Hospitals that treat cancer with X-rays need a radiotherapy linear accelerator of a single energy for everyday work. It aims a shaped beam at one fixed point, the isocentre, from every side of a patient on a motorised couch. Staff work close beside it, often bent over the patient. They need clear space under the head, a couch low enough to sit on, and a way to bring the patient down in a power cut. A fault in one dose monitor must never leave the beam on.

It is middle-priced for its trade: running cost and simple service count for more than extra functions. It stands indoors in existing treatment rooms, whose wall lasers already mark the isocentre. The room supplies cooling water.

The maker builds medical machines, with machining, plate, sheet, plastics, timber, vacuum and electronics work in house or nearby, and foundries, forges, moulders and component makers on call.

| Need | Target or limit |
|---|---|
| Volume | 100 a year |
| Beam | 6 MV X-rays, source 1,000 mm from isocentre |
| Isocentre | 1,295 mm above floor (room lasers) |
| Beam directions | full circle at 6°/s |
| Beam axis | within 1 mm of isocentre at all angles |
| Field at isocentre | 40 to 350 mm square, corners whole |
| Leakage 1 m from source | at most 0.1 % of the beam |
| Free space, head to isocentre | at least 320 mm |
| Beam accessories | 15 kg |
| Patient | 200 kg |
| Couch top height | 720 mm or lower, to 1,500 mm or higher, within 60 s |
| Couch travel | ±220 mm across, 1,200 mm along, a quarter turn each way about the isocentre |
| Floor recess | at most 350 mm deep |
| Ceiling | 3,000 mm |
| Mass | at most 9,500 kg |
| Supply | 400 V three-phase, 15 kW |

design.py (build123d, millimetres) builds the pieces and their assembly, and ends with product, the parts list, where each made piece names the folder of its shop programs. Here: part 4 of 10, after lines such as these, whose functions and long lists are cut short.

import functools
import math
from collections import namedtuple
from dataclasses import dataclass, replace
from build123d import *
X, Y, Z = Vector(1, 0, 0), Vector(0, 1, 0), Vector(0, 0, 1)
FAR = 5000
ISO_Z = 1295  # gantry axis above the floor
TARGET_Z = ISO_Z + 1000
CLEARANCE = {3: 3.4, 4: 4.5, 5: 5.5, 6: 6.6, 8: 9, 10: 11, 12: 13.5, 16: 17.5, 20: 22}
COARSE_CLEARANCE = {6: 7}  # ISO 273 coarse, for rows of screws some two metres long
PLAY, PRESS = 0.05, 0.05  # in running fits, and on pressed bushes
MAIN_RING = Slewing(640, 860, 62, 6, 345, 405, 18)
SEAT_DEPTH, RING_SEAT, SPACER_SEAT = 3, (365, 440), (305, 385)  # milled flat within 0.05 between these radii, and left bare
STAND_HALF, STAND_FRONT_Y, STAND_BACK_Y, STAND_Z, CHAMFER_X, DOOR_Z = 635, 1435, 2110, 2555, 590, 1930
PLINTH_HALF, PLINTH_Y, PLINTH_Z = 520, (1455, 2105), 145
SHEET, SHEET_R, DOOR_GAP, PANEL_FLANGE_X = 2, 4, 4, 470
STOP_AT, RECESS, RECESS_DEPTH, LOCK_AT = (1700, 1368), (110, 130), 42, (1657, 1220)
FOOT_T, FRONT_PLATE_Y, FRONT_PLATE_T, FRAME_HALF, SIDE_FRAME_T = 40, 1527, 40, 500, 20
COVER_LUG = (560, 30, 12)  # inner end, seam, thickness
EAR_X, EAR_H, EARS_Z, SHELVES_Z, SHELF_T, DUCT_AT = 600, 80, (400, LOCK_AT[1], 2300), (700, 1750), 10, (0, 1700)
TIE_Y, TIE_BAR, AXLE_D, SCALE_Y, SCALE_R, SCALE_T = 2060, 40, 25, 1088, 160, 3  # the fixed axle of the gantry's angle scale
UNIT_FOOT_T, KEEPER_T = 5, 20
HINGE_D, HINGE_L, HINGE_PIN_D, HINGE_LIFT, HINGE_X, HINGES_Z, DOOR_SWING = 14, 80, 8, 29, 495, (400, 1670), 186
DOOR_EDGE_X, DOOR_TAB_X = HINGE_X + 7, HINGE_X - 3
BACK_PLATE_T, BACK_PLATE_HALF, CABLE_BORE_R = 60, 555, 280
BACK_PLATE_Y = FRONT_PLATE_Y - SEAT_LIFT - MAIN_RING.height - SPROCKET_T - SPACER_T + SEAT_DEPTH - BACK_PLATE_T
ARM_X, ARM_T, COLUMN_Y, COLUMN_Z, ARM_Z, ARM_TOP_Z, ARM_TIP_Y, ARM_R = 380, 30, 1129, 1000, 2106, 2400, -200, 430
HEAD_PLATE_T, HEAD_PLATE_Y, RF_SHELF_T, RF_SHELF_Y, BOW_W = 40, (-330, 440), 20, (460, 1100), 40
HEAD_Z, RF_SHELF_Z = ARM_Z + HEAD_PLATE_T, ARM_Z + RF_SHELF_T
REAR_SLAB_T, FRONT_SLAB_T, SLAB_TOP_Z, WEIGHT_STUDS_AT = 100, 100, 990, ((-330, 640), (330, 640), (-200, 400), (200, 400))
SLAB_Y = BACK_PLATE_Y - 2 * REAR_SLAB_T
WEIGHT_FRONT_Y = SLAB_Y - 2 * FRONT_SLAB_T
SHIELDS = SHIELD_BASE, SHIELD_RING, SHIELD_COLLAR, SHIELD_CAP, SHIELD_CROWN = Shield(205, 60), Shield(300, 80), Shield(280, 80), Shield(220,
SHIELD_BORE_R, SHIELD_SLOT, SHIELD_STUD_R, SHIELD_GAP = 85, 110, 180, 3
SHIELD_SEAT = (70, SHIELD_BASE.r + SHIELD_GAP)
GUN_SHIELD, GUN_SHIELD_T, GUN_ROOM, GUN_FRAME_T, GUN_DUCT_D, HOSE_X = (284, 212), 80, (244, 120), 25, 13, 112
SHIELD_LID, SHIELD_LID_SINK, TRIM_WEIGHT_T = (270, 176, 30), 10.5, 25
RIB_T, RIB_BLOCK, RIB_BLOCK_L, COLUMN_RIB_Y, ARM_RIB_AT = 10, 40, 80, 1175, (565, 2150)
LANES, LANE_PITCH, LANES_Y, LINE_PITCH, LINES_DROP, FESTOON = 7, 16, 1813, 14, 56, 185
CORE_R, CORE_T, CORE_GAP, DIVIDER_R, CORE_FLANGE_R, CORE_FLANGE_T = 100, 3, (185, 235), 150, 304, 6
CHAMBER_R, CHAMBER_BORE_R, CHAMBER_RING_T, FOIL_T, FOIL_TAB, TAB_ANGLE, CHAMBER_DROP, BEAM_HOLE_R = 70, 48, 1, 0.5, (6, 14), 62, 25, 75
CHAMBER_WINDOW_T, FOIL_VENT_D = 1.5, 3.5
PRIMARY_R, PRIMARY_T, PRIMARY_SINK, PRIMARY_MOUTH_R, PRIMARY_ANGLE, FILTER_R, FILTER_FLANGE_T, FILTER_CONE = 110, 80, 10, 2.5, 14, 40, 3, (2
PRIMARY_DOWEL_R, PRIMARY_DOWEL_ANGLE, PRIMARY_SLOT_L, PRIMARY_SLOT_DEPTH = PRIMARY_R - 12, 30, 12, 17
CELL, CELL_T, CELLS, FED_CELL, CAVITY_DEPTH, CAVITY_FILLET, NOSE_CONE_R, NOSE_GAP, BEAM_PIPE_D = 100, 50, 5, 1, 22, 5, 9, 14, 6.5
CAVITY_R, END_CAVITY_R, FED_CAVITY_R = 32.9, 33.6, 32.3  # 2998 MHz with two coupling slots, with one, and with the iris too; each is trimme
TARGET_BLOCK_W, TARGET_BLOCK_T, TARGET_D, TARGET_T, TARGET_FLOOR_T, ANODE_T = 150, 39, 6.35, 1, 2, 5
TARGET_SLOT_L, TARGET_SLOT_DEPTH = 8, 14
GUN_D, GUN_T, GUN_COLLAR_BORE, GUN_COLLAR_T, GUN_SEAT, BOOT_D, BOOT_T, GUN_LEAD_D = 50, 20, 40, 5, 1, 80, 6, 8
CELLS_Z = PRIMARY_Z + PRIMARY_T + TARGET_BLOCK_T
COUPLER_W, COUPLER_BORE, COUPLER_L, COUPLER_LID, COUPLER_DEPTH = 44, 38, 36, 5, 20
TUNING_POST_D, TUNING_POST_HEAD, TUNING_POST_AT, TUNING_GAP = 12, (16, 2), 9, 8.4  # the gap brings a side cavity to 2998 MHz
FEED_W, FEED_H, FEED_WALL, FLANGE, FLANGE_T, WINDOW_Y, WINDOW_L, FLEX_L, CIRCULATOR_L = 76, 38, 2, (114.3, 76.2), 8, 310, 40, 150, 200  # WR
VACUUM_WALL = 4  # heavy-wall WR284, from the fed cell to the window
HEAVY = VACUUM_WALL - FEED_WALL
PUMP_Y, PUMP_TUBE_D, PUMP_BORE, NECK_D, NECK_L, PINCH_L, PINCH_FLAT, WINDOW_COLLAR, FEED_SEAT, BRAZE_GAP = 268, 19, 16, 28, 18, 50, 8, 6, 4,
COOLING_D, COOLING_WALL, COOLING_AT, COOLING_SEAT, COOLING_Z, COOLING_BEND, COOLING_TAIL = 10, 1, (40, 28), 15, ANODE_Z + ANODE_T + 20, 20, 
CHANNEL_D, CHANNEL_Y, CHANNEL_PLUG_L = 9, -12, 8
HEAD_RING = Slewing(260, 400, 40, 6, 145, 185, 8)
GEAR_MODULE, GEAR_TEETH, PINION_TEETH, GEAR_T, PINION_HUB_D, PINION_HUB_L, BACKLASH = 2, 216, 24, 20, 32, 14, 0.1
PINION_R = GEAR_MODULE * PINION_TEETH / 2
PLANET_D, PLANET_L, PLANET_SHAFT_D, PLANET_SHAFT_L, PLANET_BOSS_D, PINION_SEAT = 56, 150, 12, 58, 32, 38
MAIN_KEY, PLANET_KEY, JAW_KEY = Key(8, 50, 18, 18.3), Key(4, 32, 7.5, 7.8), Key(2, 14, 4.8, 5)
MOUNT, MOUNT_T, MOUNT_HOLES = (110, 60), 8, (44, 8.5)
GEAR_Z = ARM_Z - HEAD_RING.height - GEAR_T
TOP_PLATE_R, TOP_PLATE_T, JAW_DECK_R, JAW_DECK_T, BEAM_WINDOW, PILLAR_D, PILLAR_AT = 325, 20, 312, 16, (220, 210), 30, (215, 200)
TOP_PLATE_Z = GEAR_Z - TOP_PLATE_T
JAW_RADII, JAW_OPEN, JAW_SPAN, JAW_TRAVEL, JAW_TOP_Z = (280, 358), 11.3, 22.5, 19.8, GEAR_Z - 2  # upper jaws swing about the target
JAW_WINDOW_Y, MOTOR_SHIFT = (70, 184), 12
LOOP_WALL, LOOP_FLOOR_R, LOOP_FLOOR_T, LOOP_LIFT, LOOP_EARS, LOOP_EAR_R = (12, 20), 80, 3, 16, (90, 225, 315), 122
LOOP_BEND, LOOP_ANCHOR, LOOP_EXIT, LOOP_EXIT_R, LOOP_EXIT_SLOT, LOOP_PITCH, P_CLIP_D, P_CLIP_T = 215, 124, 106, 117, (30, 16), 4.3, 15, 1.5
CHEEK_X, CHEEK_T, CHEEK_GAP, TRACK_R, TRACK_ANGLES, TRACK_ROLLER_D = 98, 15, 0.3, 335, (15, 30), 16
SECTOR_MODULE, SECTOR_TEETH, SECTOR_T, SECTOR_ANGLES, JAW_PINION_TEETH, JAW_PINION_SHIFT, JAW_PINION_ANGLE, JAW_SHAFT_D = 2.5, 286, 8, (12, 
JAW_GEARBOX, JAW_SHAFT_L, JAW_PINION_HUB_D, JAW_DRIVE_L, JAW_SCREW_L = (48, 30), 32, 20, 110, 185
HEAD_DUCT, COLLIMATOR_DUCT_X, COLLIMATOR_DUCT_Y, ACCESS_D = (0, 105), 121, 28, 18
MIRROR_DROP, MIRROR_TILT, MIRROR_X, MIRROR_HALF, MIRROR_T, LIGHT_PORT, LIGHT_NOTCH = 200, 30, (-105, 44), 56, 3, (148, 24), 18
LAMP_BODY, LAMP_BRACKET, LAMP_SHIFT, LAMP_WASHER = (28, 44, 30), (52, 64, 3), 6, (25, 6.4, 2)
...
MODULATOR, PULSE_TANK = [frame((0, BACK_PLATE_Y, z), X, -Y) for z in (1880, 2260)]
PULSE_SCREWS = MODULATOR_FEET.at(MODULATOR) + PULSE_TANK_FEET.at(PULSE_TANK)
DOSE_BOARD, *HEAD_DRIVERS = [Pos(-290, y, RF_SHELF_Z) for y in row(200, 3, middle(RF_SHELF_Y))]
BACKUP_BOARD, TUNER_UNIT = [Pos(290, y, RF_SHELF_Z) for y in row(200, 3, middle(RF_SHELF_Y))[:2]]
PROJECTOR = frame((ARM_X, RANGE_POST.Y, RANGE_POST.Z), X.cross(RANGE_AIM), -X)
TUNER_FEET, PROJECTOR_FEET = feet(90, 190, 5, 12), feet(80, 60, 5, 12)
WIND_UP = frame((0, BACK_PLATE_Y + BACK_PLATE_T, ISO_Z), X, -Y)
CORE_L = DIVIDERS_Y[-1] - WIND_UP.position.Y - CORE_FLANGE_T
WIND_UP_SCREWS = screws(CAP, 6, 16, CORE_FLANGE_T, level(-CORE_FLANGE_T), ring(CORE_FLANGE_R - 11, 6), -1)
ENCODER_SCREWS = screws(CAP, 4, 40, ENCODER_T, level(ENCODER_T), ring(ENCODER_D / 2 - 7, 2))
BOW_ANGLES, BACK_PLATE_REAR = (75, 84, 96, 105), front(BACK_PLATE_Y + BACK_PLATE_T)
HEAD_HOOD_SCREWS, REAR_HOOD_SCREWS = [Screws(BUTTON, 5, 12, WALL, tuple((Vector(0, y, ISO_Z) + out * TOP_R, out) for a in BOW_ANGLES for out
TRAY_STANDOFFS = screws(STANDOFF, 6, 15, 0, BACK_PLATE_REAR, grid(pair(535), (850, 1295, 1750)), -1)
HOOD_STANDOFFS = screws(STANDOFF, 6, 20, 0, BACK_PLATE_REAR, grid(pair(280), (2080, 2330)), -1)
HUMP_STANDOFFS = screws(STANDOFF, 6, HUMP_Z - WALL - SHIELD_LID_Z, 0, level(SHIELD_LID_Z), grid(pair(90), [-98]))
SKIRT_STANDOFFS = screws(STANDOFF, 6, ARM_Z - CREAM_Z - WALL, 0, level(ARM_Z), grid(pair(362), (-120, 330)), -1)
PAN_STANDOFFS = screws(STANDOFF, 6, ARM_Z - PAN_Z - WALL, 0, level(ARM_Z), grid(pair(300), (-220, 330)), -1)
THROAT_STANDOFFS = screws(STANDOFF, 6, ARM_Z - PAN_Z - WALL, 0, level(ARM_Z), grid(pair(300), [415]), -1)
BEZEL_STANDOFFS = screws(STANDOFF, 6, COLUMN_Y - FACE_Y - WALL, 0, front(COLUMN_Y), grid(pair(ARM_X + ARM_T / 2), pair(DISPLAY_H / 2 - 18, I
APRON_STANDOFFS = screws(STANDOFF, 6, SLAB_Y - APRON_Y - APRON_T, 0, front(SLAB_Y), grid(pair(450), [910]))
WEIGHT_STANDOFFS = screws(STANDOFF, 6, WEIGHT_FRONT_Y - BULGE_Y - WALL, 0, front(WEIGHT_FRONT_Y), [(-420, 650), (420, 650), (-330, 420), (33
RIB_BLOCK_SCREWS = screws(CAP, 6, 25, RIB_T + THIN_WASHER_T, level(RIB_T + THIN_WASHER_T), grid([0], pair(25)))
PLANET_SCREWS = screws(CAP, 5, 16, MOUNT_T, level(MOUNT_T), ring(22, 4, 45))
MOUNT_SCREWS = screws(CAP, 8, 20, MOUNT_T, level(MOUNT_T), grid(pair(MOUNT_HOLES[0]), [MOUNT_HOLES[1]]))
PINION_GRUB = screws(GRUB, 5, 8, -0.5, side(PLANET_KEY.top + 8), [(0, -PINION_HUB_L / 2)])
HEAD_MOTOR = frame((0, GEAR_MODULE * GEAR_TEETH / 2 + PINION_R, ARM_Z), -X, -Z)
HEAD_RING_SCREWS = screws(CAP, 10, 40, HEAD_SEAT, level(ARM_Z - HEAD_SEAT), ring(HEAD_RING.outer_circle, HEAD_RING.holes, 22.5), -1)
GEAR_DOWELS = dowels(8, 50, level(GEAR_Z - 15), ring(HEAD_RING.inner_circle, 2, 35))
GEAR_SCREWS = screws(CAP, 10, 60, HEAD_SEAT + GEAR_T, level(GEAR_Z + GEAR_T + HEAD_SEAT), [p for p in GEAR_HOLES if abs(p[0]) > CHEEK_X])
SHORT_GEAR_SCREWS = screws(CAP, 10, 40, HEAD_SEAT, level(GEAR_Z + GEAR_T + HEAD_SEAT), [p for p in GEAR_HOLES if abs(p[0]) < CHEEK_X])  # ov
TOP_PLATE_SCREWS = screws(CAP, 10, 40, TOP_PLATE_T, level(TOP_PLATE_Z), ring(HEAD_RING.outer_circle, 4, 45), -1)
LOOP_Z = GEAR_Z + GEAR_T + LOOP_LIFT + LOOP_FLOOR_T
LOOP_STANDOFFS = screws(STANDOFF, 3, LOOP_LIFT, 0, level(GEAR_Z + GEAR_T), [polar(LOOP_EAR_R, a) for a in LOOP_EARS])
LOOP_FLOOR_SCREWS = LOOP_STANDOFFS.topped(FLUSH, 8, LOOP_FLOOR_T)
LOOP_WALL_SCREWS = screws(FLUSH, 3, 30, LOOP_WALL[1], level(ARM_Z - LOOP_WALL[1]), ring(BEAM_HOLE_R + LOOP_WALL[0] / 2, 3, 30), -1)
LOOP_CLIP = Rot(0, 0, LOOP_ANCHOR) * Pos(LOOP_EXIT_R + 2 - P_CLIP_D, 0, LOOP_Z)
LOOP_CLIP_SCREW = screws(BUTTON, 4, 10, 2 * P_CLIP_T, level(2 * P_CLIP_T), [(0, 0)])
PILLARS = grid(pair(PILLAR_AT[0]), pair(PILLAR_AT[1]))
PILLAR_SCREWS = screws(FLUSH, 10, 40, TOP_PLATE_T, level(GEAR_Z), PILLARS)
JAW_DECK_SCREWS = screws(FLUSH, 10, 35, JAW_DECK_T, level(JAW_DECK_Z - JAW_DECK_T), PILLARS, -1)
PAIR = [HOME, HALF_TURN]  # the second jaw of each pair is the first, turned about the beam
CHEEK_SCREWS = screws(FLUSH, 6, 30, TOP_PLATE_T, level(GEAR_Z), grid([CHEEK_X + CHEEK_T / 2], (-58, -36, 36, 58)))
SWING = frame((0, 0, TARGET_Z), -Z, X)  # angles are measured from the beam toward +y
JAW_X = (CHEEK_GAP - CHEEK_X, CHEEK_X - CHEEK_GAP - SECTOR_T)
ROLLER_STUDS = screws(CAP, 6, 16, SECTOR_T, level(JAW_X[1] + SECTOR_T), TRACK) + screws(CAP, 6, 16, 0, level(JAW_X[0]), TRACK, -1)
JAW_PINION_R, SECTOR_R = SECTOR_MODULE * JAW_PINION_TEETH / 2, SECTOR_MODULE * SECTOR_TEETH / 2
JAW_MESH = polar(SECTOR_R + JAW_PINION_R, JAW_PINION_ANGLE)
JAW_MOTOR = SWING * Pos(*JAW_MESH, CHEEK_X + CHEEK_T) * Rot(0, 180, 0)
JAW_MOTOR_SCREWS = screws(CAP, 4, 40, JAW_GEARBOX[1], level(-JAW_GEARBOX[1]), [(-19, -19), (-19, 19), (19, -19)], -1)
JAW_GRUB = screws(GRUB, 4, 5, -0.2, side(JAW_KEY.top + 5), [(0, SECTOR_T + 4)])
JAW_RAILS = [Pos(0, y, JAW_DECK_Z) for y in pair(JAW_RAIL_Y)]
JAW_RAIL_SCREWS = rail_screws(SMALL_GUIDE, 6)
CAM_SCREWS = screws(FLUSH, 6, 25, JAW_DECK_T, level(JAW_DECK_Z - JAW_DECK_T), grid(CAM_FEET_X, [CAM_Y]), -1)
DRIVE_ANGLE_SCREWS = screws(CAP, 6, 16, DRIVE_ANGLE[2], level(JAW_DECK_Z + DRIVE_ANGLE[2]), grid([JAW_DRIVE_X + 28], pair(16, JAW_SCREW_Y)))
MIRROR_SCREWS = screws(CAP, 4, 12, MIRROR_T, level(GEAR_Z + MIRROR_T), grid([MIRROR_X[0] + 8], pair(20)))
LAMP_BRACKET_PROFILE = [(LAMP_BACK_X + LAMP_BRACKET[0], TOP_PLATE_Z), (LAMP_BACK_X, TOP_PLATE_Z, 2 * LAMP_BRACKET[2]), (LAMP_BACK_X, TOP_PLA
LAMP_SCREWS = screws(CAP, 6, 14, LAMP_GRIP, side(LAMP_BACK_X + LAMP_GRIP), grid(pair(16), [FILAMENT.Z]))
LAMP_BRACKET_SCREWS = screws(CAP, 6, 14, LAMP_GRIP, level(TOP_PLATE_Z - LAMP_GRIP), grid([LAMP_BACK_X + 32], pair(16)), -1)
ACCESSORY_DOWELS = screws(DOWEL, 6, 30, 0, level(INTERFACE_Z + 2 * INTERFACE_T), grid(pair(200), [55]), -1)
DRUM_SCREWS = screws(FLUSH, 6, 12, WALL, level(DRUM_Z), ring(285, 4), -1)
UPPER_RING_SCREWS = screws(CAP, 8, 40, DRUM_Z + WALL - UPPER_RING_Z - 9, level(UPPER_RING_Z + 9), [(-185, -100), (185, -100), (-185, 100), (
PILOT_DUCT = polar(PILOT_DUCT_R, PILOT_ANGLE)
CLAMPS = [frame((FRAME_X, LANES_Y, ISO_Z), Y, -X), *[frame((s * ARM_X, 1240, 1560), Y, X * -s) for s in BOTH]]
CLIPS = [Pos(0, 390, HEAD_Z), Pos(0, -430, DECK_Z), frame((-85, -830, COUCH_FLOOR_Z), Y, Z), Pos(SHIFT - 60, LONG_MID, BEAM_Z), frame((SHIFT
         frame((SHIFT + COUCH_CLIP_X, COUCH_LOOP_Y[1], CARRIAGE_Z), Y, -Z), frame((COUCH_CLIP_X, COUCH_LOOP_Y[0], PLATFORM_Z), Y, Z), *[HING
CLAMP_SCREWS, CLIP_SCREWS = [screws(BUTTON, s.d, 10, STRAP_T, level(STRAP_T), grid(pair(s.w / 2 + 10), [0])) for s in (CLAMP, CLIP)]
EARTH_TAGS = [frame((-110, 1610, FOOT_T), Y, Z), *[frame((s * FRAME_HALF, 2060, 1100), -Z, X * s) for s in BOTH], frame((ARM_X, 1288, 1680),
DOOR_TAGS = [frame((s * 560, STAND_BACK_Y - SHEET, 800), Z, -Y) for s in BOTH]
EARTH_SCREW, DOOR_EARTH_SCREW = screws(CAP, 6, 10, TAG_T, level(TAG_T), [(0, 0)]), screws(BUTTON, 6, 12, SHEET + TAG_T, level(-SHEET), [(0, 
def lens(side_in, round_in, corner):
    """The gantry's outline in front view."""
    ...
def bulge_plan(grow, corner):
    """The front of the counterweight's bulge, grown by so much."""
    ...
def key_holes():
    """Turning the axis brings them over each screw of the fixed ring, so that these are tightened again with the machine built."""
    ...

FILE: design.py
def make_stand_side_frame():
    """Its windows are the ways in behind the door; the door's hinges are welded to the two pads on its rear edge."""
    near, far = FRAME_Y
    levels = (FOOT_T, SHELVES_Z[0], ISO_Z, SHELVES_Z[1], FRAME_Z)
    with BuildPart() as plate:
        with BuildSketch(side(FRAME_X)):
            add(outline([(near, FOOT_T), (far, FOOT_T), (far, PLINTH_Z + 5), (FRAME_BACK_Y, PLINTH_Z + 20), (FRAME_BACK_Y, FRAME_Z), (near, FRAME_Z)]))
            add([rect((near + 90, far - 90), shrunk(zs, 70), 50) for zs in zip(levels, levels[1:])], mode=Mode.SUBTRACT)
            add([rect((far, STAND_BACK_Y), (z - HINGE_L / 2, z - 3)) for z in HINGES_Z])
        extrude(amount=SIDE_FRAME_T)
        tap(REAR_PANEL_SCREWS, SIDE_PANEL_SCREWS, LID_SCREWS, CLAMP_SCREWS.at(CLAMPS[0]))
        tap(EARTH_SCREW.at(EARTH_TAGS[2]), through=SIDE_FRAME_T)
    return plate.part


def shelf_outline():
    return rect(pair(FRAME_X), FRAME_Y) - rect(pair(150, DUCT_AT[0]), pair(55, DUCT_AT[1]), 30)


def make_lower_shelf():
    with BuildPart() as shelf:
        with BuildSketch(level(SHELVES_Z[0])):
            add(shelf_outline())
        extrude(amount=-SHELF_T)
        tap(LOWER_UNIT_SCREWS, through=SHELF_T)
    return shelf.part


def make_upper_shelf():
    with BuildPart() as shelf:
        with BuildSketch(level(SHELVES_Z[1])):
            add(shelf_outline())
        extrude(amount=-SHELF_T)
        tap(UPPER_UNIT_SCREWS, BOARD_STANDOFFS.at(INTERLOCK), through=SHELF_T)
    return shelf.part


def make_stand_tie():
    with BuildPart() as tie:
        with Locations((0, TIE_Y, ISO_Z)):
            Box(2 * FRAME_X, TIE_BAR, TIE_BAR)
        clear(AXLE_SCREW)
    return tie.part


def make_scale_axle():
    """It reaches through the wind-up drum, and holds the angle scale and the encoder's hub still."""
    with BuildPart() as axle:
        with BuildSketch(front(TIE_Y - TIE_BAR / 2)), Locations((0, ISO_Z)):
            Circle(AXLE_D / 2)
        extrude(amount=TIE_Y - TIE_BAR / 2 - SCALE_Y - SCALE_T)
        tap(AXLE_SCREW, SCALE_SCREW)
    return axle.part


def make_gantry_scale():
    """It stands still behind the dial, with a tick at every fifth degree."""
    with BuildPart() as scale_disc:
        with BuildSketch():
            Circle(SCALE_R)
            Circle(CLEARANCE[8] / 2, mode=Mode.SUBTRACT)
        extrude(amount=SCALE_T)
        with Locations((0, 0, SCALE_T)), PolarLocations(SCALE_R - TICK_IN, TICKS):
            Box(TICK_L, TICK_W, 2 * TICK_W, mode=Mode.SUBTRACT)
    return scale_disc.part


def make_lock_keeper():
    """One stands on each ear of the front plate. Door and side panel close against them, and the lock's tongue turns in behind the middle one."""
    with BuildPart() as keeper:
        with BuildSketch():
            add(rect(pair((STAND_HALF - SHEET - EAR_X) / 2), (FRONT_PLATE_Y + 10, LOCK_AT[0] - 25)))
        extrude(amount=KEEPER_T / 2, both=True)
    return keeper.part


PLINTH_PROFILE = [(-PLINTH_HALF, PLINTH_Y[1]), (-PLINTH_HALF, PLINTH_Y[0], SHEET_R), (PLINTH_HALF, PLINTH_Y[0], SHEET_R), (PLINTH_HALF, PLINTH_Y[1])]
FRONT_COVER_PROFILE = [(SEAM / 2, STAND_FRONT_Y), (CHAMFER_X, STAND_FRONT_Y, SHEET_R), (STAND_HALF, FRONT_PLATE_Y - 2)]
DOOR_PROFILE, SIDE_PANEL_PROFILE = [[(STAND_HALF, FRONT_PLATE_Y + 1), (STAND_HALF, STAND_BACK_Y, SHEET_R), (x, STAND_BACK_Y)] for x in (DOOR_TAB_X, PANEL_FLANGE_X)]


def make_plinth():
    with BuildPart() as plinth:
        with BuildSketch():
            add(folded(PLINTH_PROFILE, SHEET))
        extrude(amount=PLINTH_Z - 1)
        clear(PLINTH_SCREWS)
    return plinth.part


@functools.cache
def make_right_front_cover():
    with BuildPart() as cover:
        with BuildSketch(level(PLINTH_Z)):
            add(folded(FRONT_COVER_PROFILE, SHEET))
        extrude(amount=FRAME_Z - PLINTH_Z)
        add(rod((0, STAND_FRONT_Y - 1, ISO_Z), Y, 2 * TRAY_HOLE_R, 2 * SHEET), mode=Mode.SUBTRACT)
    return cover.part


def make_left_front_cover():
    with BuildPart() as cover:
        add(make_right_front_cover().mirror(Plane.YZ))
    return cover.part


def make_cover_lug():
    """Three are welded into the chamfer of each front cover, and are screwed to the front plate's ears."""
    x, seam, t = COVER_LUG
    root, edge = runs_of(FRONT_COVER_PROFILE, SHEET)[-1]
    toe = edge + (root - edge).normalized() * seam
    with BuildPart() as lug:
        with BuildSketch(level(EARS_Z[0])):
            Polygon((x, FRONT_PLATE_Y), (x, toe.Y), toe, edge, (edge.X, FRONT_PLATE_Y), align=None)
        extrude(amount=t / 2, both=True)
        tap(FRONT_COVER_SCREWS)
    return lug.part


@functools.cache
def make_right_door():
    """The hinges' upper halves are welded on the two tabs of its rear flange."""
    with BuildPart() as door:
        with BuildSketch(level(PLINTH_Z)):
            add(folded(DOOR_PROFILE, SHEET))
        extrude(amount=DOOR_Z - DOOR_GAP - PLINTH_Z)
        with BuildSketch(side(STAND_HALF)):
            with Locations(STOP_AT):
                RectangleRounded(RECESS[0] - 29, RECESS[1] - 29, 8)
            with Locations(LOCK_AT):
                Circle(9.6)
        extrude(amount=-SHEET, mode=Mode.SUBTRACT)
        add(span(x=(0, DOOR_EDGE_X)) - [span(z=(z + 3, z + HINGE_L / 2)) for z in HINGES_Z], mode=Mode.SUBTRACT)
        clear(RECESS_SCREWS.at(*RECESSES), DOOR_EARTH_SCREW.at(*DOOR_TAGS))
    return door.part


def make_left_door():
    with BuildPart() as door:
        add(make_right_door().mirror(Plane.YZ))
    return door.part


def make_stand_side_panel():
    with BuildPart() as panel:
        with BuildSketch(level(SIDE_PANEL_Z[0])):
            add(folded(SIDE_PANEL_PROFILE, SHEET))
        extrude(amount=extent(SIDE_PANEL_Z))
        clear(SIDE_PANEL_SCREWS)
    return panel.part


def make_stand_rear_panel():
    with BuildPart() as panel:
        with BuildSketch(front(FRAME_BACK_Y + SHEET)):
            add(rect(pair(FRAME_HALF - 2), (PLINTH_Z + 20, FRAME_Z)))
            add([rect(pair(SIDE_FRAME_T + 3, x), pair(HINGE_L / 2 + 3, z)) for x, z in grid(pair(FRAME_HALF), HINGES_Z)], mode=Mode.SUBTRACT)
            with Locations((0, 420), (0, 2250)), GridLocations(200, 24, 4, 8):  # vents
                SlotOverall(170, 8, mode=Mode.SUBTRACT)
        extrude(amount=SHEET)
        clear(REAR_PANEL_SCREWS, SIDE_PANEL_SCREWS, sizes=COARSE_CLEARANCE)
    return panel.part


def make_stand_lid():
    with BuildPart() as lid:
        with BuildSketch(level(FRAME_Z)):
            add(outline(mirrored([(CHAMFER_X, STAND_FRONT_Y, SHEET_R), (STAND_HALF, FRONT_PLATE_Y - 2), (STAND_HALF, STAND_BACK_Y, SHEET_R)])))
        extrude(amount=SHEET)
        clear(LID_SCREWS)
    return lid.part

# ---------------------------------------------------------------- gantry frame, counterweight and shield


def make_gantry_back_plate():
    half = BACK_PLATE_HALF
    with BuildPart() as plate:
        with BuildSketch(BACK_PLATE_REAR):
            add(common([outline(mirrored([(half - 60, 0), (half, 760), (half, 1850), (half - 110, ARM_TOP_Z + 20)])), disc(BOTTOM_R - 50, 0, ISO_Z) + strip(ISO_Z, FAR)], 30))
            add([disc(CABLE_BORE_R, 0, ISO_Z), rect(pair(260), pair(130, MODULATOR.position.Z), 60), rect(pair(170), pair(85, PULSE_TANK.position.Z), 40)], mode=Mode.SUBTRACT)
        extrude(amount=BACK_PLATE_T)
        add(GANTRY_DRIVE * round_seat(SPACER_SEAT, HUB_Z - SEAT_DEPTH), mode=Mode.SUBTRACT)
        add([GANTRY_DRIVE * through(hole) for hole in key_holes()], mode=Mode.SUBTRACT)
        clear(GANTRY_HUB_SCREWS)
        ream(HUB_DOWELS.at(GANTRY_DRIVE))
        tap(WEIGHT_STUDS, PULSE_SCREWS, TRAY_STANDOFFS, HOOD_STANDOFFS, WIND_UP_SCREWS.at(WIND_UP))
    return plate.part


def make_wind_up_flange():
    """The lines leave the core by its slot."""
    with BuildPart() as flange:
        with BuildSketch():
            Circle(CORE_FLANGE_R)
            Circle(AXLE_D / 2 + 3, mode=Mode.SUBTRACT)
            with Locations((0, -LINES_DROP)):
                SlotCenterToCenter((LANES - 1) * LINE_PITCH, 2 * LINE_PITCH, mode=Mode.SUBTRACT)
            with PolarLocations((CORE_R + CABLE_BORE_R) / 2 + 5, 6, 30):
                Circle(70, mode=Mode.SUBTRACT)
        extrude(amount=-CORE_FLANGE_T)
        clear(WIND_UP_SCREWS)
        tap(ENCODER_SCREWS, through=CORE_FLANGE_T)
    return flange.part


def make_wind_up_core():
    """It turns with the gantry. Each line lies half round it and goes in by the gap."""
    with BuildPart() as core:
        add(turned([(CORE_R - CORE_T, 0), (CORE_R, 0), (CORE_R, CORE_L), (CORE_R - CORE_T, CORE_L)], 360 - extent(CORE_GAP)))
    return core.part


def make_wind_up_divider():
    """They keep each line in a lane of its own."""
    with BuildPart() as divider:
        with BuildSketch():
            Circle(DIVIDER_R)
            Circle(CORE_R + 0.1, mode=Mode.SUBTRACT)
        extrude(amount=SHEET)
    return divider.part


def make_gantry_arm():
    with BuildPart() as arm:
        with BuildSketch(side(ARM_X)):
            add(outline([(COLUMN_Y, COLUMN_Z), (BACK_PLATE_Y, COLUMN_Z), (BACK_PLATE_Y, ARM_TOP_Z), (ARM_SEAM_Y - BOW_W, ARM_TOP_Z), (ARM_TIP_Y, ARM_Z + 90, 30), (ARM_TIP_Y, ARM_Z), (COLUMN_Y, ARM_Z, ARM_R)]))
            with Locations(grid(row(220, 3, 900), [ARM_TOP_Z - 140])):
                Circle(60, mode=Mode.SUBTRACT)
        extrude(amount=ARM_T)
        tap(BEZEL_STANDOFFS)
        tap(CLAMP_SCREWS.at(CLAMPS[2]), EARTH_SCREW.at(EARTH_TAGS[3]), through=ARM_T)
        tap(PROJECTOR_FEET.at(PROJECTOR))
    return arm.part


def make_head_plate():
    """The collimator hangs under it; shield and guide stand on it. The collimator's motor slides out of mesh in its slot."""
    near, far = HEAD_PLATE_Y
    with BuildPart() as plate:
        with BuildSketch(level(ARM_Z)):
            add(outline(mirrored([(ARM_X - 180, near), (ARM_X, ARM_TIP_Y), (ARM_X, far)])))
            Circle(BEAM_HOLE_R, mode=Mode.SUBTRACT)
            add(disc(20, *HEAD_DUCT), mode=Mode.SUBTRACT)
            with Locations((0, HEAD_MOTOR.position.Y + MOTOR_SHIFT / 2)):
                SlotCenterToCenter(MOTOR_SHIFT, PLANET_D + 4, rotation=90, mode=Mode.SUBTRACT)
        extrude(amount=HEAD_PLATE_T)
        add(round_seat(SHIELD_SEAT, HEAD_Z - SEAT_DEPTH), mode=Mode.SUBTRACT)
        ream(HEAD_DOWELS)
        tap(SHIELD_STUDS, through=HEAD_PLATE_T)
        tap(HEAD_RING_SCREWS, MOUNT_SCREWS.at(HEAD_MOTOR), SKIRT_STANDOFFS, PAN_STANDOFFS, THROAT_STANDOFFS, CLIP_SCREWS.at(CLIPS[0]), LOOP_WALL_SCREWS)
    return plate.part


def make_microwave_shelf():
    with BuildPart() as shelf:
        with BuildSketch(level(ARM_Z)):
            add(rect(pair(ARM_X), RF_SHELF_Y))
        extrude(amount=RF_SHELF_T)
        tap(RF_SCREWS, through=RF_SHELF_T)
        tap(BOARD_STANDOFFS.at(DOSE_BOARD, *HEAD_DRIVERS, BACKUP_BOARD), TUNER_FEET.at(TUNER_UNIT))
    return shelf.part


def make_hood_bow():
    """Both hoods rest on it at their seam."""
    with BuildPart() as bow:
        with BuildSketch(front(ARM_SEAM_Y + BOW_W / 2)):
            add(disc(TOP_R - WALL, 0, ISO_Z) & rect(pair(ARM_X + ARM_T), (ARM_TOP_Z, FAR)))
            add(disc(TOP_R - WALL - BOW_W, 0, ISO_Z) & rect(pair(ARM_X), pair(FAR)), mode=Mode.SUBTRACT)
        extrude(amount=BOW_W)
        tap(HEAD_HOOD_SCREWS, REAR_HOOD_SCREWS)
    return bow.part


def make_rib_block():
    with BuildPart() as block:
        Box(RIB_BLOCK, RIB_BLOCK_L, RIB_BLOCK, align=(Align.CENTER, Align.CENTER, Align.MAX))
        tap(RIB_BLOCK_SCREWS)
    return block.part


def make_rear_weight():
    """The notch clears the heads of the bearing screws."""
    with BuildPart() as slab:
        with BuildSketch(front(SLAB_Y + REAR_SLAB_T)):
            add(common([lens(62, 50, 20), strip(0, SLAB_TOP_Z)]))
            add(disc(MAIN_RING.inner_circle + 30, 0, ISO_Z), mode=Mode.SUBTRACT)
        extrude(amount=REAR_SLAB_T)
        clear(WEIGHT_STUDS)
        tap(APRON_STANDOFFS)
    return slab.part


def make_front_weight():
    with BuildPart() as slab:
        with BuildSketch(front(WEIGHT_FRONT_Y + FRONT_SLAB_T)):
            add(bulge_plan(-2, 25))
        extrude(amount=FRONT_SLAB_T)
        clear(WEIGHT_STUDS)
        tap(WEIGHT_STANDOFFS, TRIM_WEIGHT_SCREWS)
    return slab.part


def make_trim_weight():
    """It balances the gun's shield; its openings clear the slabs' nuts and the cover's standoffs."""
    with BuildPart() as slab:
        with BuildSketch(front(WEIGHT_FRONT_Y)):
            add(bulge_plan(-6, 25))
            add([disc(32, *at) for at in WEIGHT_STUDS_AT], mode=Mode.SUBTRACT)
            add([rect(pair(100, p.X + math.copysign(84, p.X)), pair(16, p.Z), 12) for p, _ in WEIGHT_STANDOFFS.seats], mode=Mode.SUBTRACT)
        extrude(amount=TRIM_WEIGHT_T)
        clear(TRIM_WEIGHT_SCREWS)
    return slab.part


def shield_section(shield, *openings):
    return disc(shield.r) - [*openings, *[disc(CLEARANCE[20] / 2, p.X, p.Y) for p, _ in SHIELD_STUDS.seats]]


def guide_way():
    """The shield closes round the guide and its side cavities."""
    return rect(pair(CELL / 2 + COUPLER_L + SHIELD_GAP), pair(CELL / 2 + SHIELD_GAP), 10)


def make_shield_base():
    """It stands in the head plate's seat. Its slot for the cables lies in the primary collimator's shadow."""
    with BuildPart() as shield:
        with BuildSketch(level(-SEAT_DEPTH)):
            add(shield_section(SHIELD_BASE, disc(SHIELD_BORE_R), rect(pair(SHIELD_SLOT / 2), (0, FAR))))
        extrude(amount=SEAT_DEPTH + SHIELD_BASE.t)
        tap(PRIMARY_SCREWS.at(Pos(0, 0, SHIELD_BASE.t)))
        ream(HEAD_DOWELS.at(Pos(0, 0, -HEAD_Z)), PRIMARY_DOWELS)
    return shield.part


def make_shield_ring():
    """Round the primary collimator; the collimator's motor stands in its notch."""
    room = PLANET_D / 2 + SHIELD_GAP
    with BuildPart() as shield:
        with BuildSketch():
            add(shield_section(SHIELD_RING, disc(PRIMARY_R + SHIELD_GAP), rect(pair(room + 18), (HEAD_MOTOR.position.Y - room, FAR), 25)))
        extrude(amount=SHIELD_RING.t)
    return shield.part


def make_shield_collar():
    """Round the target."""
    with BuildPart() as shield:
        with BuildSketch():
            add(shield_section(SHIELD_COLLAR, guide_way()))
        extrude(amount=SHIELD_COLLAR.t)
    return shield.part


def make_shield_cap():
    """The feed guide lies in its slot, which the target sees only through collar and crown."""
    with BuildPart() as shield:
        with BuildSketch():
            add(shield_section(SHIELD_CAP, guide_way(), rect(pair(FEED_W / 2 + HEAVY + SHIELD_GAP), (0, FAR))))
        extrude(amount=SHIELD_CAP.t)
    return shield.part


def make_shield_crown():
    with BuildPart() as shield:
        with BuildSketch():
            add(shield_section(SHIELD_CROWN, guide_way()))
        extrude(amount=SHIELD_CROWN.t)
        tap(SHIELD_LID_SCREWS.at(Pos(0, 0, -SHIELDS_Z[-1])))
    return shield.part


def make_gun_shield():
    """It carries the shield on up to the guide's end."""
    with BuildPart() as shield:
        with BuildSketch(level(SHIELD_Z)):
            RectangleRounded(*GUN_SHIELD, 12)
            add(guide_way(), mode=Mode.SUBTRACT)
        extrude(amount=GUN_SHIELD_T)
        clear(SHIELD_LID_SCREWS)
        tap(DOOR_SWITCH_SCREWS.at(HOOD_SWITCH))
    return shield.part


def make_gun_frame():
    """With the lid it shuts the gun in earthed metal. The gun's lead and the two hoses leave through its back, square to the target's rays."""
    with BuildPart() as wall:
        with BuildSketch(level(SHIELD_LID_Z - GUN_FRAME_T)):
            RectangleRounded(*GUN_SHIELD, 12)
            RectangleRounded(*GUN_ROOM, 3, mode=Mode.SUBTRACT)
        extrude(amount=GUN_FRAME_T)
        add([rod((x, 0, COOLING_Z), Y, GUN_DUCT_D, GUN_SHIELD[1]) for x in row(HOSE_X, 3)], mode=Mode.SUBTRACT)
        clear(SHIELD_LID_SCREWS)
        tap(HUMP_STANDOFFS)
    return wall.part


def make_shield_lid():
    """It stops what the target sends back along the guide; its screws earth it to the crown."""
    with BuildPart() as lid:
        with BuildSketch(level(SHIELD_LID_Z)):
            RectangleRounded(*SHIELD_LID[:2], 12)
        extrude(amount=SHIELD_LID[2])
        clear(SHIELD_LID_SCREWS, sunk=SHIELD_LID_SINK)
    return lid.part


# ---------------------------------------------------------------- beam line


def chamber_section():
    return disc(CHAMBER_R) - [disc(CLEARANCE[5] / 2, p.X, p.Y) for p, _ in CHAMBER_SCREWS.seats]


def make_chamber_ring():
    """Four insulate the three foils and are bonded to them gas-tight; each dose chamber is the room in one of the inner two."""
    with BuildPart() as chamber:
        with BuildSketch():
            add(chamber_section())
            Circle(CHAMBER_BORE_R, mode=Mode.SUBTRACT)
        extrude(amount=CHAMBER_RING_T)
    return chamber.part


def make_chamber_window():
    """Two seal the stack."""
    with BuildPart() as window:
        with BuildSketch():
            add(chamber_section())
        extrude(amount=CHAMBER_WINDOW_T)
    return window.part


def make_chamber_foil():
    """Film, metallised inside the bore and along its tab. The middle one carries the bias; the outer two collect, each on two halves inside an earthed guard ring. A vent outside the beam keeps all pressure off it."""
    length, width = FOIL_TAB
    with BuildPart() as foil:
        with BuildSketch():
            add(chamber_section())
            with PolarLocations(CHAMBER_R, 1, TAB_ANGLE):
                Rectangle(2 * length, width)
            add(disc(FOIL_VENT_D / 2, 2 * FOIL_VENT_D - CHAMBER_BORE_R), mode=Mode.SUBTRACT)
        extrude(amount=FOIL_T)
    return foil.part


PRIMARY_EXIT_R = PRIMARY_MOUTH_R + (PRIMARY_T - FILTER_FLANGE_T) * math.tan(math.radians(PRIMARY_ANGLE))


def make_primary_collimator():
    """Its recess centres the filter. One dowel of the shield's base locates it in a hole; the other only clocks it, in a slot of width H7 that points at that hole."""
    with BuildPart() as cone:
        add(turned([(PRIMARY_EXIT_R, FILTER_FLANGE_T), (FILTER_R, FILTER_FLANGE_T), (FILTER_R, 0), (PRIMARY_R, 0), (PRIMARY_R, PRIMARY_T), (PRIMARY_MOUTH_R, PRIMARY_T)]))
        clear(PRIMARY_SCREWS, sunk=PRIMARY_SINK)
        tap(*PRIMARY_THREADS)
        ream(replace(PRIMARY_DOWELS, seats=PRIMARY_DOWELS.seats[:1]), GUIDE_DOWELS.at(GUIDE).within(PRIMARY), blind=True)
        with BuildSketch(), PolarLocations(PRIMARY_DOWEL_R, 1, PRIMARY_DOWEL_ANGLE + 180):
            SlotOverall(PRIMARY_SLOT_L, PRIMARY_DOWELS.d)
        extrude(amount=PRIMARY_SLOT_DEPTH, mode=Mode.SUBTRACT)
    return cone.part


FILTER_PROFILE = [(0, FILTER_CONE[1]), (1.5, FILTER_CONE[1]), (FILTER_CONE[0] / 2, FILTER_CONE[1] * 0.4), (FILTER_CONE[0], 0), (FILTER_R - PLAY / 2, 0), (FILTER_R - PLAY / 2, -FILTER_FLANGE_T), (0, -FILTER_FLANGE_T)]


def make_flattening_filter():
    with BuildPart() as cone:
        add(turned(FILTER_PROFILE))
        clear(FILTER_SCREWS)
    return cone.part


def half_cavity(z, way, r):
    """Half of an accelerating cavity, sunk from a cell's face round a nose on the beam pipe."""
    points = [(0, 0), (0, NOSE_GAP), (NOSE_CONE_R, NOSE_GAP), (NOSE_CONE_R, CAVITY_DEPTH, CAVITY_FILLET), (r, CAVITY_DEPTH, CAVITY_FILLET), (r, 0)]
    return turned([(p[0], z + way * p[1], *p[2:]) for p in points])


def cell_section(width):
    return rect(pair(width / 2), pair(CELL / 2), 6)


def tube_ways(low, high, d=COOLING_D + BRAZE_GAP):
    """The two cooling tubes pass through the whole stack, and line it up for brazing."""
    return [at * rod((*COOLING_AT, low), Z, d, high - low) for at in PAIR]


def coupled_cell(upper_r):
    """The side pocket breaks into both half cavities and couples them."""
    with BuildPart() as cell:
        extrude(cell_section(CELL), CELL_T)
        add([half_cavity(0, 1, CAVITY_R), half_cavity(CELL_T, -1, upper_r), rod((0, 0, 0), Z, BEAM_PIPE_D, CELL_T)], mode=Mode.SUBTRACT)
        add([COUPLER * rod((0, 0, 0), -Z, COUPLER_BORE, COUPLER_DEPTH), *tube_ways(0, CELL_T)], mode=Mode.SUBTRACT)
    return cell.part


def make_guide_cell():
    return coupled_cell(CAVITY_R)


IRIS, IRIS_DEPTH = rect(pair(20), (CELL_T / 2 + 4, CELL_T / 2 + 16), 5), 22


def make_fed_cell():
    blank = coupled_cell(FED_CAVITY_R)
    with BuildPart() as cell:
        add(blank)
        extrude(front(CELL / 2) * Pos(0, CELL_T / 2) * guide_section(HEAVY + BRAZE_GAP / 2), FEED_SEAT, mode=Mode.SUBTRACT)
        extrude(front(CELL / 2) * IRIS, IRIS_DEPTH, mode=Mode.SUBTRACT)
    return cell.part


def coupler_section():
    return rect(pair(COUPLER_W / 2), pair(COUPLER_W / 2), 6)


def make_side_cavity():
    with BuildPart() as cup:
        extrude(coupler_section(), COUPLER_L)
        add(rod((0, 0, 0), Z, COUPLER_BORE, COUPLER_L - COUPLER_LID), mode=Mode.SUBTRACT)
        add(TUNING_POSTS[0] * rod((0, 0, 0), Z, TUNING_POST_D, COUPLER_W), mode=Mode.SUBTRACT)
    return cup.part


TUNING_POST_L = (COUPLER_W - TUNING_GAP) / 2


def make_tuning_post():
    """Two face each other in each side cavity; their heads set the gap."""
    with BuildPart() as post:
        add([rod((0, 0, 0), Z, TUNING_POST_D - PLAY, TUNING_POST_L), rod((0, 0, 0), -Z, *TUNING_POST_HEAD)])
    return post.part


def target_dowel_slot():
    """One dowel locates the target block in a hole; the other only clocks it, in this slot of width H7 that points at that hole."""
    with BuildSketch() as slot, Locations(tuple(GUIDE_DOWELS.seats[1][0])[:2]):
        SlotOverall(TARGET_SLOT_L, GUIDE_DOWELS.d)
    return slot.face()


def make_target_block():
    """The last half cavity. The target is brazed on the floor of the beam pipe, inside the vacuum, and all the cooling water passes beside it."""
    floor = TARGET_SEAT - TARGET_T
    with BuildPart() as block:
        extrude(cell_section(TARGET_BLOCK_W), TARGET_BLOCK_T)
        add([half_cavity(TARGET_BLOCK_T, -1, END_CAVITY_R), rod((0, 0, floor), Z, BEAM_PIPE_D, TARGET_BLOCK_T), rod((0, 0, 0), Z, BEAM_PIPE_D, floor - TARGET_FLOOR_T)], mode=Mode.SUBTRACT)
        add([*tube_ways(TARGET_BLOCK_T - COOLING_SEAT, TARGET_BLOCK_T), *tube_ways(TARGET_SEAT, TARGET_BLOCK_T, CHANNEL_D - 1.5)], mode=Mode.SUBTRACT)
        for mouth, length in zip(CHANNEL_MOUTHS, (TARGET_BLOCK_W / 2, CELL / 2 + CHANNEL_Y + CHANNEL_D, TARGET_BLOCK_W / 2, CELL / 2 - CHANNEL_Y + CHANNEL_D)):
            add(mouth * Rot(180, 0, 0) * drilling(CHANNEL_D, length), mode=Mode.SUBTRACT)
        clear(GUIDE_SCREWS)
        ream(replace(GUIDE_DOWELS, seats=GUIDE_DOWELS.seats[:1]))
        extrude(target_dowel_slot(), TARGET_SLOT_DEPTH, mode=Mode.SUBTRACT)
    return block.part


def make_channel_plug():
    with BuildPart() as stopper:
        add(rod((0, 0, 0), Z, CHANNEL_D - PLAY, CHANNEL_PLUG_L))
    return stopper.part


def make_anode_block():
    """Its flat face closes the first of five and a half cavities."""
    with BuildPart() as block:
        extrude(cell_section(CELL), ANODE_T)
        add([rod((0, 0, 0), Z, BEAM_PIPE_D, ANODE_T), rod((0, 0, ANODE_T), -Z, GUN_D, GUN_SEAT), *tube_ways(0, ANODE_T)], mode=Mode.SUBTRACT)
    return block.part


def make_gun_collar():
    """Brazed into the anode block; the gun is welded to it after the furnace."""
    with BuildPart() as collar:
        with BuildSketch():
            Circle((GUN_D - BRAZE_GAP) / 2)
            Circle(GUN_COLLAR_BORE / 2, mode=Mode.SUBTRACT)
        extrude(amount=GUN_COLLAR_T)
    return collar.part


def guide_section(grow=0):
    return rect(pair(FEED_W / 2 + grow), pair(FEED_H / 2 + grow), FEED_WALL + grow)


def make_feed_guide():
    """It leaves the brazing furnace soft, and stands under vacuum."""
    with BuildPart() as guide:
        with BuildSketch():
            add(guide_section(HEAVY))
            add(guide_section(-FEED_WALL), mode=Mode.SUBTRACT)
        extrude(amount=WINDOW_Y - CELL / 2 + FEED_SEAT)
        add(rod((0, 0, WINDOW_Y - PUMP_Y), Y, PUMP_TUBE_D + BRAZE_GAP, FEED_H), mode=Mode.SUBTRACT)
    return guide.part


def make_window_collar():
    """Brazed round the feed guide's end; the window is welded to it after the furnace."""
    with BuildPart() as collar:
        with BuildSketch():
            add(guide_section(WINDOW_COLLAR))
            add(guide_section(HEAVY + BRAZE_GAP / 2), mode=Mode.SUBTRACT)
        extrude(amount=WINDOW_COLLAR)
    return collar.part


def make_pump_neck():
    """Brazed into the feed guide; it takes the pinch-off tube, and the ion pump is welded on it."""
    with BuildPart() as neck:
        add([rod((0, 0, 0), Z, NECK_D, NECK_L), rod((0, 0, 0), -Z, PUMP_TUBE_D, VACUUM_WALL)])
        Hole(PUMP_BORE / 2)
        add(rod((0, 0, NECK_L / 2), X, COOLING_D + BRAZE_GAP, NECK_D), mode=Mode.SUBTRACT)
    return neck.part


def make_pinch_off_tube():
    """The finished guide is baked and pumped out through it; it is then pinched shut, and the ion pump keeps the vacuum."""
    r, flat, width = COOLING_D / 2, PINCH_L - PINCH_FLAT, math.pi * (COOLING_D - COOLING_WALL) / 2 + COOLING_WALL
    neck = flat - 1.2 * COOLING_D
    with BuildPart() as tube:
        for wall, mode in ((0, Mode.ADD), (COOLING_WALL, Mode.SUBTRACT)):
            add(rod((0, 0, 0), Z, COOLING_D - 2 * wall, neck), mode=mode)
            with BuildSketch(level(neck)):
                Circle(r - wall)
            with BuildSketch(level(flat)):
                Ellipse(width / 2 - wall, COOLING_WALL - 0.9 * wall)
            loft(mode=mode)
        with BuildSketch(level(flat)):
            Rectangle(width + 0.1, 2 * COOLING_WALL + 0.1)
        extrude(amount=PINCH_FLAT)
    return tube.part

COOLING_LEG = COOLING_Z - COOLING_BEND - CELLS_Z + COOLING_SEAT


def make_cooling_tube():
    """The water goes down one through every cell, past the target, and up the other."""
    with BuildPart() as tube:
        with BuildLine(Plane.XZ) as path:
            FilletPolyline((0, 0), (0, COOLING_LEG + COOLING_BEND), (COOLING_BEND + COOLING_TAIL, COOLING_LEG + COOLING_BEND), radius=COOLING_BEND)
        with BuildSketch():
            Circle(COOLING_D / 2)
            Circle(COOLING_D / 2 - COOLING_WALL, mode=Mode.SUBTRACT)
        sweep(path=path.line)
    return tube.part


# ---------------------------------------------------------------- collimator


def access_holes():
    """The screws that hold the collimator to the head plate are reached from below."""
    return [disc(ACCESS_D / 2, p.X, p.Y) for p, _ in HEAD_RING_SCREWS.seats]


def gear_bore():
    """Its ears carry the floor of the cables' loop."""
    return disc(HEAD_RING.bore / 2) - [Rot(0, 0, a) * rect((LOOP_EAR_R - 8, HEAD_RING.bore), pair(10), 5) for a in LOOP_EARS]


def make_ring_gear():
    with BuildPart() as gear:
        with BuildSketch(level(GEAR_Z)):
            Circle(GEAR_MODULE * (GEAR_TEETH / 2 + 1))
            add(gear_bore(), mode=Mode.SUBTRACT)
            add(tooth_gaps(GEAR_MODULE, GEAR_TEETH, row(360 / GEAR_TEETH, GEAR_TEETH)), mode=Mode.SUBTRACT)
            add(access_holes(), mode=Mode.SUBTRACT)
        extrude(amount=GEAR_T)
        clear(GEAR_SCREWS)
        tap(SHORT_GEAR_SCREWS, TOP_PLATE_SCREWS, through=GEAR_T)
        tap(LOOP_STANDOFFS)
        ream(GEAR_DOWELS)
    return gear.part


def make_pinion():
    with BuildPart() as pinion:
        with BuildSketch():
            Circle(PINION_R + GEAR_MODULE)
            add(tooth_gaps(GEAR_MODULE, PINION_TEETH, row(360 / PINION_TEETH, PINION_TEETH, 180 / PINION_TEETH)), mode=Mode.SUBTRACT)
        extrude(amount=GEAR_T)
        add(rod((0, 0, 0), -Z, PINION_HUB_D, PINION_HUB_L))
        Hole(PLANET_SHAFT_D / 2)
        add(keyway(PLANET_KEY), mode=Mode.SUBTRACT)
        tap_to_shaft(PINION_GRUB)
    return pinion.part


def make_motor_mount():
    with BuildPart() as mount:
        with BuildSketch():
            RectangleRounded(*MOUNT, 6)
            Circle(PLANET_BOSS_D / 2 + 0.2, mode=Mode.SUBTRACT)
        extrude(amount=MOUNT_T)
        clear(PLANET_SCREWS, MOUNT_SCREWS)
    return mount.part


def make_collimator_top_plate():
    """The tails of the upper jaws and their sectors rise into its openings; the field lamp shines up through the port beside the beam's window. The collimator's drive is changed from below, through the notch in its rim."""
    with BuildPart() as plate:
        with BuildSketch(level(TOP_PLATE_Z)):
            Circle(TOP_PLATE_R)
            Rectangle(140, sum(JAW_WINDOW_Y), mode=Mode.SUBTRACT)
            add([at * rect(pair(CHEEK_X + 2), JAW_WINDOW_Y, 8) for at in PAIR], mode=Mode.SUBTRACT)
            add(rect(pair(MOUNT[0] / 2 + 3), (HEAD_MOTOR.position.Y + MOTOR_SHIFT - MOUNT[1] / 2 - 10, FAR), 8), mode=Mode.SUBTRACT)
            add([at * cut for at in PAIR for cut in (rect((JAW_X[1] - 4, CHEEK_X + 4), (172, 245), 4), rect(pair(8, COLLIMATOR_DUCT_X), pair(COLLIMATOR_DUCT_Y + 6), 6))], mode=Mode.SUBTRACT)
            add([rect((0, LIGHT_PORT[0]), pair(LIGHT_PORT[1]), 6), *access_holes()], mode=Mode.SUBTRACT)
        extrude(amount=TOP_PLATE_T)
        clear(PILLAR_SCREWS, CHEEK_SCREWS.at(*PAIR), TOP_PLATE_SCREWS)
        tap(GEAR_SCREWS, through=TOP_PLATE_T)
        tap(MIRROR_SCREWS, LAMP_BRACKET_SCREWS)
        ream(GEAR_DOWELS)
    return plate.part


def make_loop_wall():
    """It hangs under the head plate and keeps the collimator's cables from the beam and the mirror; their fixed leg lies on it."""
    with BuildPart() as wall:
        with BuildSketch(level(ARM_Z - LOOP_WALL[1])):
            Circle(BEAM_HOLE_R + LOOP_WALL[0])
            Circle(BEAM_HOLE_R, mode=Mode.SUBTRACT)
        extrude(amount=LOOP_WALL[1])
        clear(LOOP_WALL_SCREWS)
    return wall.part


def make_loop_floor():
    """It turns with the collimator. With the wall, the head plate and the bearing's bore it shuts the loop in on all sides."""
    with BuildPart() as floor:
        with BuildSketch(level(LOOP_Z - LOOP_FLOOR_T)):
            Circle(HEAD_RING.bore / 2 - 0.5)
            Circle(LOOP_FLOOR_R, mode=Mode.SUBTRACT)
            with PolarLocations(LOOP_EXIT_R, 1, LOOP_EXIT):
                SlotOverall(*LOOP_EXIT_SLOT, rotation=90, mode=Mode.SUBTRACT)
        extrude(amount=LOOP_FLOOR_T)
        clear(LOOP_FLOOR_SCREWS)
        tap(LOOP_CLIP_SCREW.at(LOOP_CLIP), through=LOOP_FLOOR_T)
    return floor.part


def make_lamp_bracket():
    """Its slots and wide holes let the lamp be set 6 each way in x, y and z, until its image lies on the target."""
    _, width, t = LAMP_BRACKET
    with BuildPart() as bracket:
        with BuildSketch(front(width / 2)):
            add(folded(LAMP_BRACKET_PROFILE, t))
        extrude(amount=width)
        with BuildSketch(level(TOP_PLATE_Z)), Locations([(p.X, p.Y) for p, _ in LAMP_BRACKET_SCREWS.seats]):
            SlotCenterToCenter(2 * LAMP_SHIFT, CLEARANCE[LAMP_BRACKET_SCREWS.d])
        extrude(amount=-t, mode=Mode.SUBTRACT)
        add([rod(p, -out, LAMP_SCREWS.d + 2 * LAMP_SHIFT, LAMP_SCREWS.grip) for p, out in LAMP_SCREWS.seats], mode=Mode.SUBTRACT)
    return bracket.part


def make_collimator_pillar():
    x, y = PILLARS[0]
    with BuildPart() as pillar:
        add(rod((0, 0, JAW_DECK_Z), Z, PILLAR_D, TOP_PLATE_Z - JAW_DECK_Z))
        tap(PILLAR_SCREWS.at(Pos(-x, -y, 0)), JAW_DECK_SCREWS.at(Pos(-x, -y, 0)))
    return pillar.part


def make_jaw_cheek():
    """The rollers of both upper jaws run in its arc; the lobe carries one jaw's gearmotor, and the field light passes through the notch. Drawn in the plane of the swing."""
    top, belly, reach = TARGET_Z - TOP_PLATE_Z, JAW_RADII[1], TRACK_ANGLES[1] + 0.5
    u, v = JAW_MESH
    with BuildPart() as cheek:
        with BuildSketch(level(CHEEK_X)):
            add(outline([(top, -210), (top + 35, -210, 10), (belly, -110, 60), (belly, v - 24, 8), (u + 26, v - 24, 8), (u + 26, v + 26, 8), (top + 35, 210, 10), (top, 210)]))
            SlotArc(CenterArc((0, 0), TRACK_R, -reach, 2 * reach), TRACK_ROLLER_D + 2 * PLAY, mode=Mode.SUBTRACT)
            add([disc(JAW_SHAFT_D / 2 + 1.5, u, v), rect(pair(LIGHT_NOTCH, top), pair(LIGHT_PORT[1]), 4)], mode=Mode.SUBTRACT)
        extrude(amount=CHEEK_T)
        tap(JAW_MOTOR_SCREWS.at(JAW_MOTOR).within(SWING), through=CHEEK_T)
        tap(CHEEK_SCREWS.within(SWING))
    return cheek.part


def swing_section(radii, angles, top_z):
    """Part of a ring about the target, cut level at top_z."""
    return common([(disc(radii[1], seam=180) - disc(radii[0])).faces()[0], outline([(0, 0), *[polar(2 * radii[1], a) for a in angles]]), rect((TARGET_Z - top_z, FAR), pair(FAR))])


def make_upper_jaw():
    """Its inner face always points at the target."""
    with BuildPart() as jaw:
        with BuildSketch(level(JAW_X[0])):
            add(swing_section(JAW_RADII, (JAW_OPEN, JAW_OPEN + JAW_SPAN), JAW_TOP_Z))
        extrude(amount=extent(JAW_X))
        tap(replace(ROLLER_STUDS, grip=0))
    return jaw.part


def sector_blank():
    return swing_section((TRACK_R - 12, SECTOR_R + (1 - JAW_PINION_SHIFT) * SECTOR_MODULE), SECTOR_ANGLES, GEAR_Z - 3)


def make_jaw_sector():
    step = 360 / SECTOR_TEETH
    with BuildPart() as sector:
        with BuildSketch(level(JAW_X[1])):
            add(sector_blank())
            add(tooth_gaps(SECTOR_MODULE, SECTOR_TEETH, [JAW_PINION_ANGLE + step * (k + 0.5) for k in range(-7, 18)], -JAW_PINION_SHIFT), mode=Mode.SUBTRACT)
        extrude(amount=SECTOR_T)
        clear(ROLLER_STUDS)
    return sector.part


def make_jaw_pinion():
    with BuildPart() as pinion:
        with BuildSketch():
            Circle(JAW_PINION_R + (1 + JAW_PINION_SHIFT) * SECTOR_MODULE)
            add(tooth_gaps(SECTOR_MODULE, JAW_PINION_TEETH, row(360 / JAW_PINION_TEETH, JAW_PINION_TEETH, 180 / JAW_PINION_TEETH), JAW_PINION_SHIFT), mode=Mode.SUBTRACT)
        extrude(amount=SECTOR_T - 0.5)
        add(rod((0, 0, 0), Z, JAW_PINION_HUB_D, 2 * SECTOR_T))
        Hole(JAW_SHAFT_D / 2)
        add(keyway(JAW_KEY), mode=Mode.SUBTRACT)
        tap_to_shaft(JAW_GRUB)
    return pinion.part


def beam_window():
    return rect(*[pair(size / 2) for size in BEAM_WINDOW], 10)


def pilot_duct():
    return disc(PILOT_DUCT_D / 2, *PILOT_DUCT)


def make_jaw_deck():
    with BuildPart() as deck:
        with BuildSketch(level(JAW_DECK_Z - JAW_DECK_T)):
            Circle(JAW_DECK_R)
            add([beam_window(), pilot_duct()], mode=Mode.SUBTRACT)
        extrude(amount=JAW_DECK_T)
        clear(JAW_DECK_SCREWS, CAM_SCREWS.at(*PAIR))
        ream(ACCESSORY_DOWELS)
        tap(JAW_RAIL_SCREWS.at(*JAW_RAILS), DRIVE_ANGLE_SCREWS.at(*PAIR), UPPER_RING_SCREWS, DRUM_SCREWS, through=JAW_DECK_T)
    return deck.part
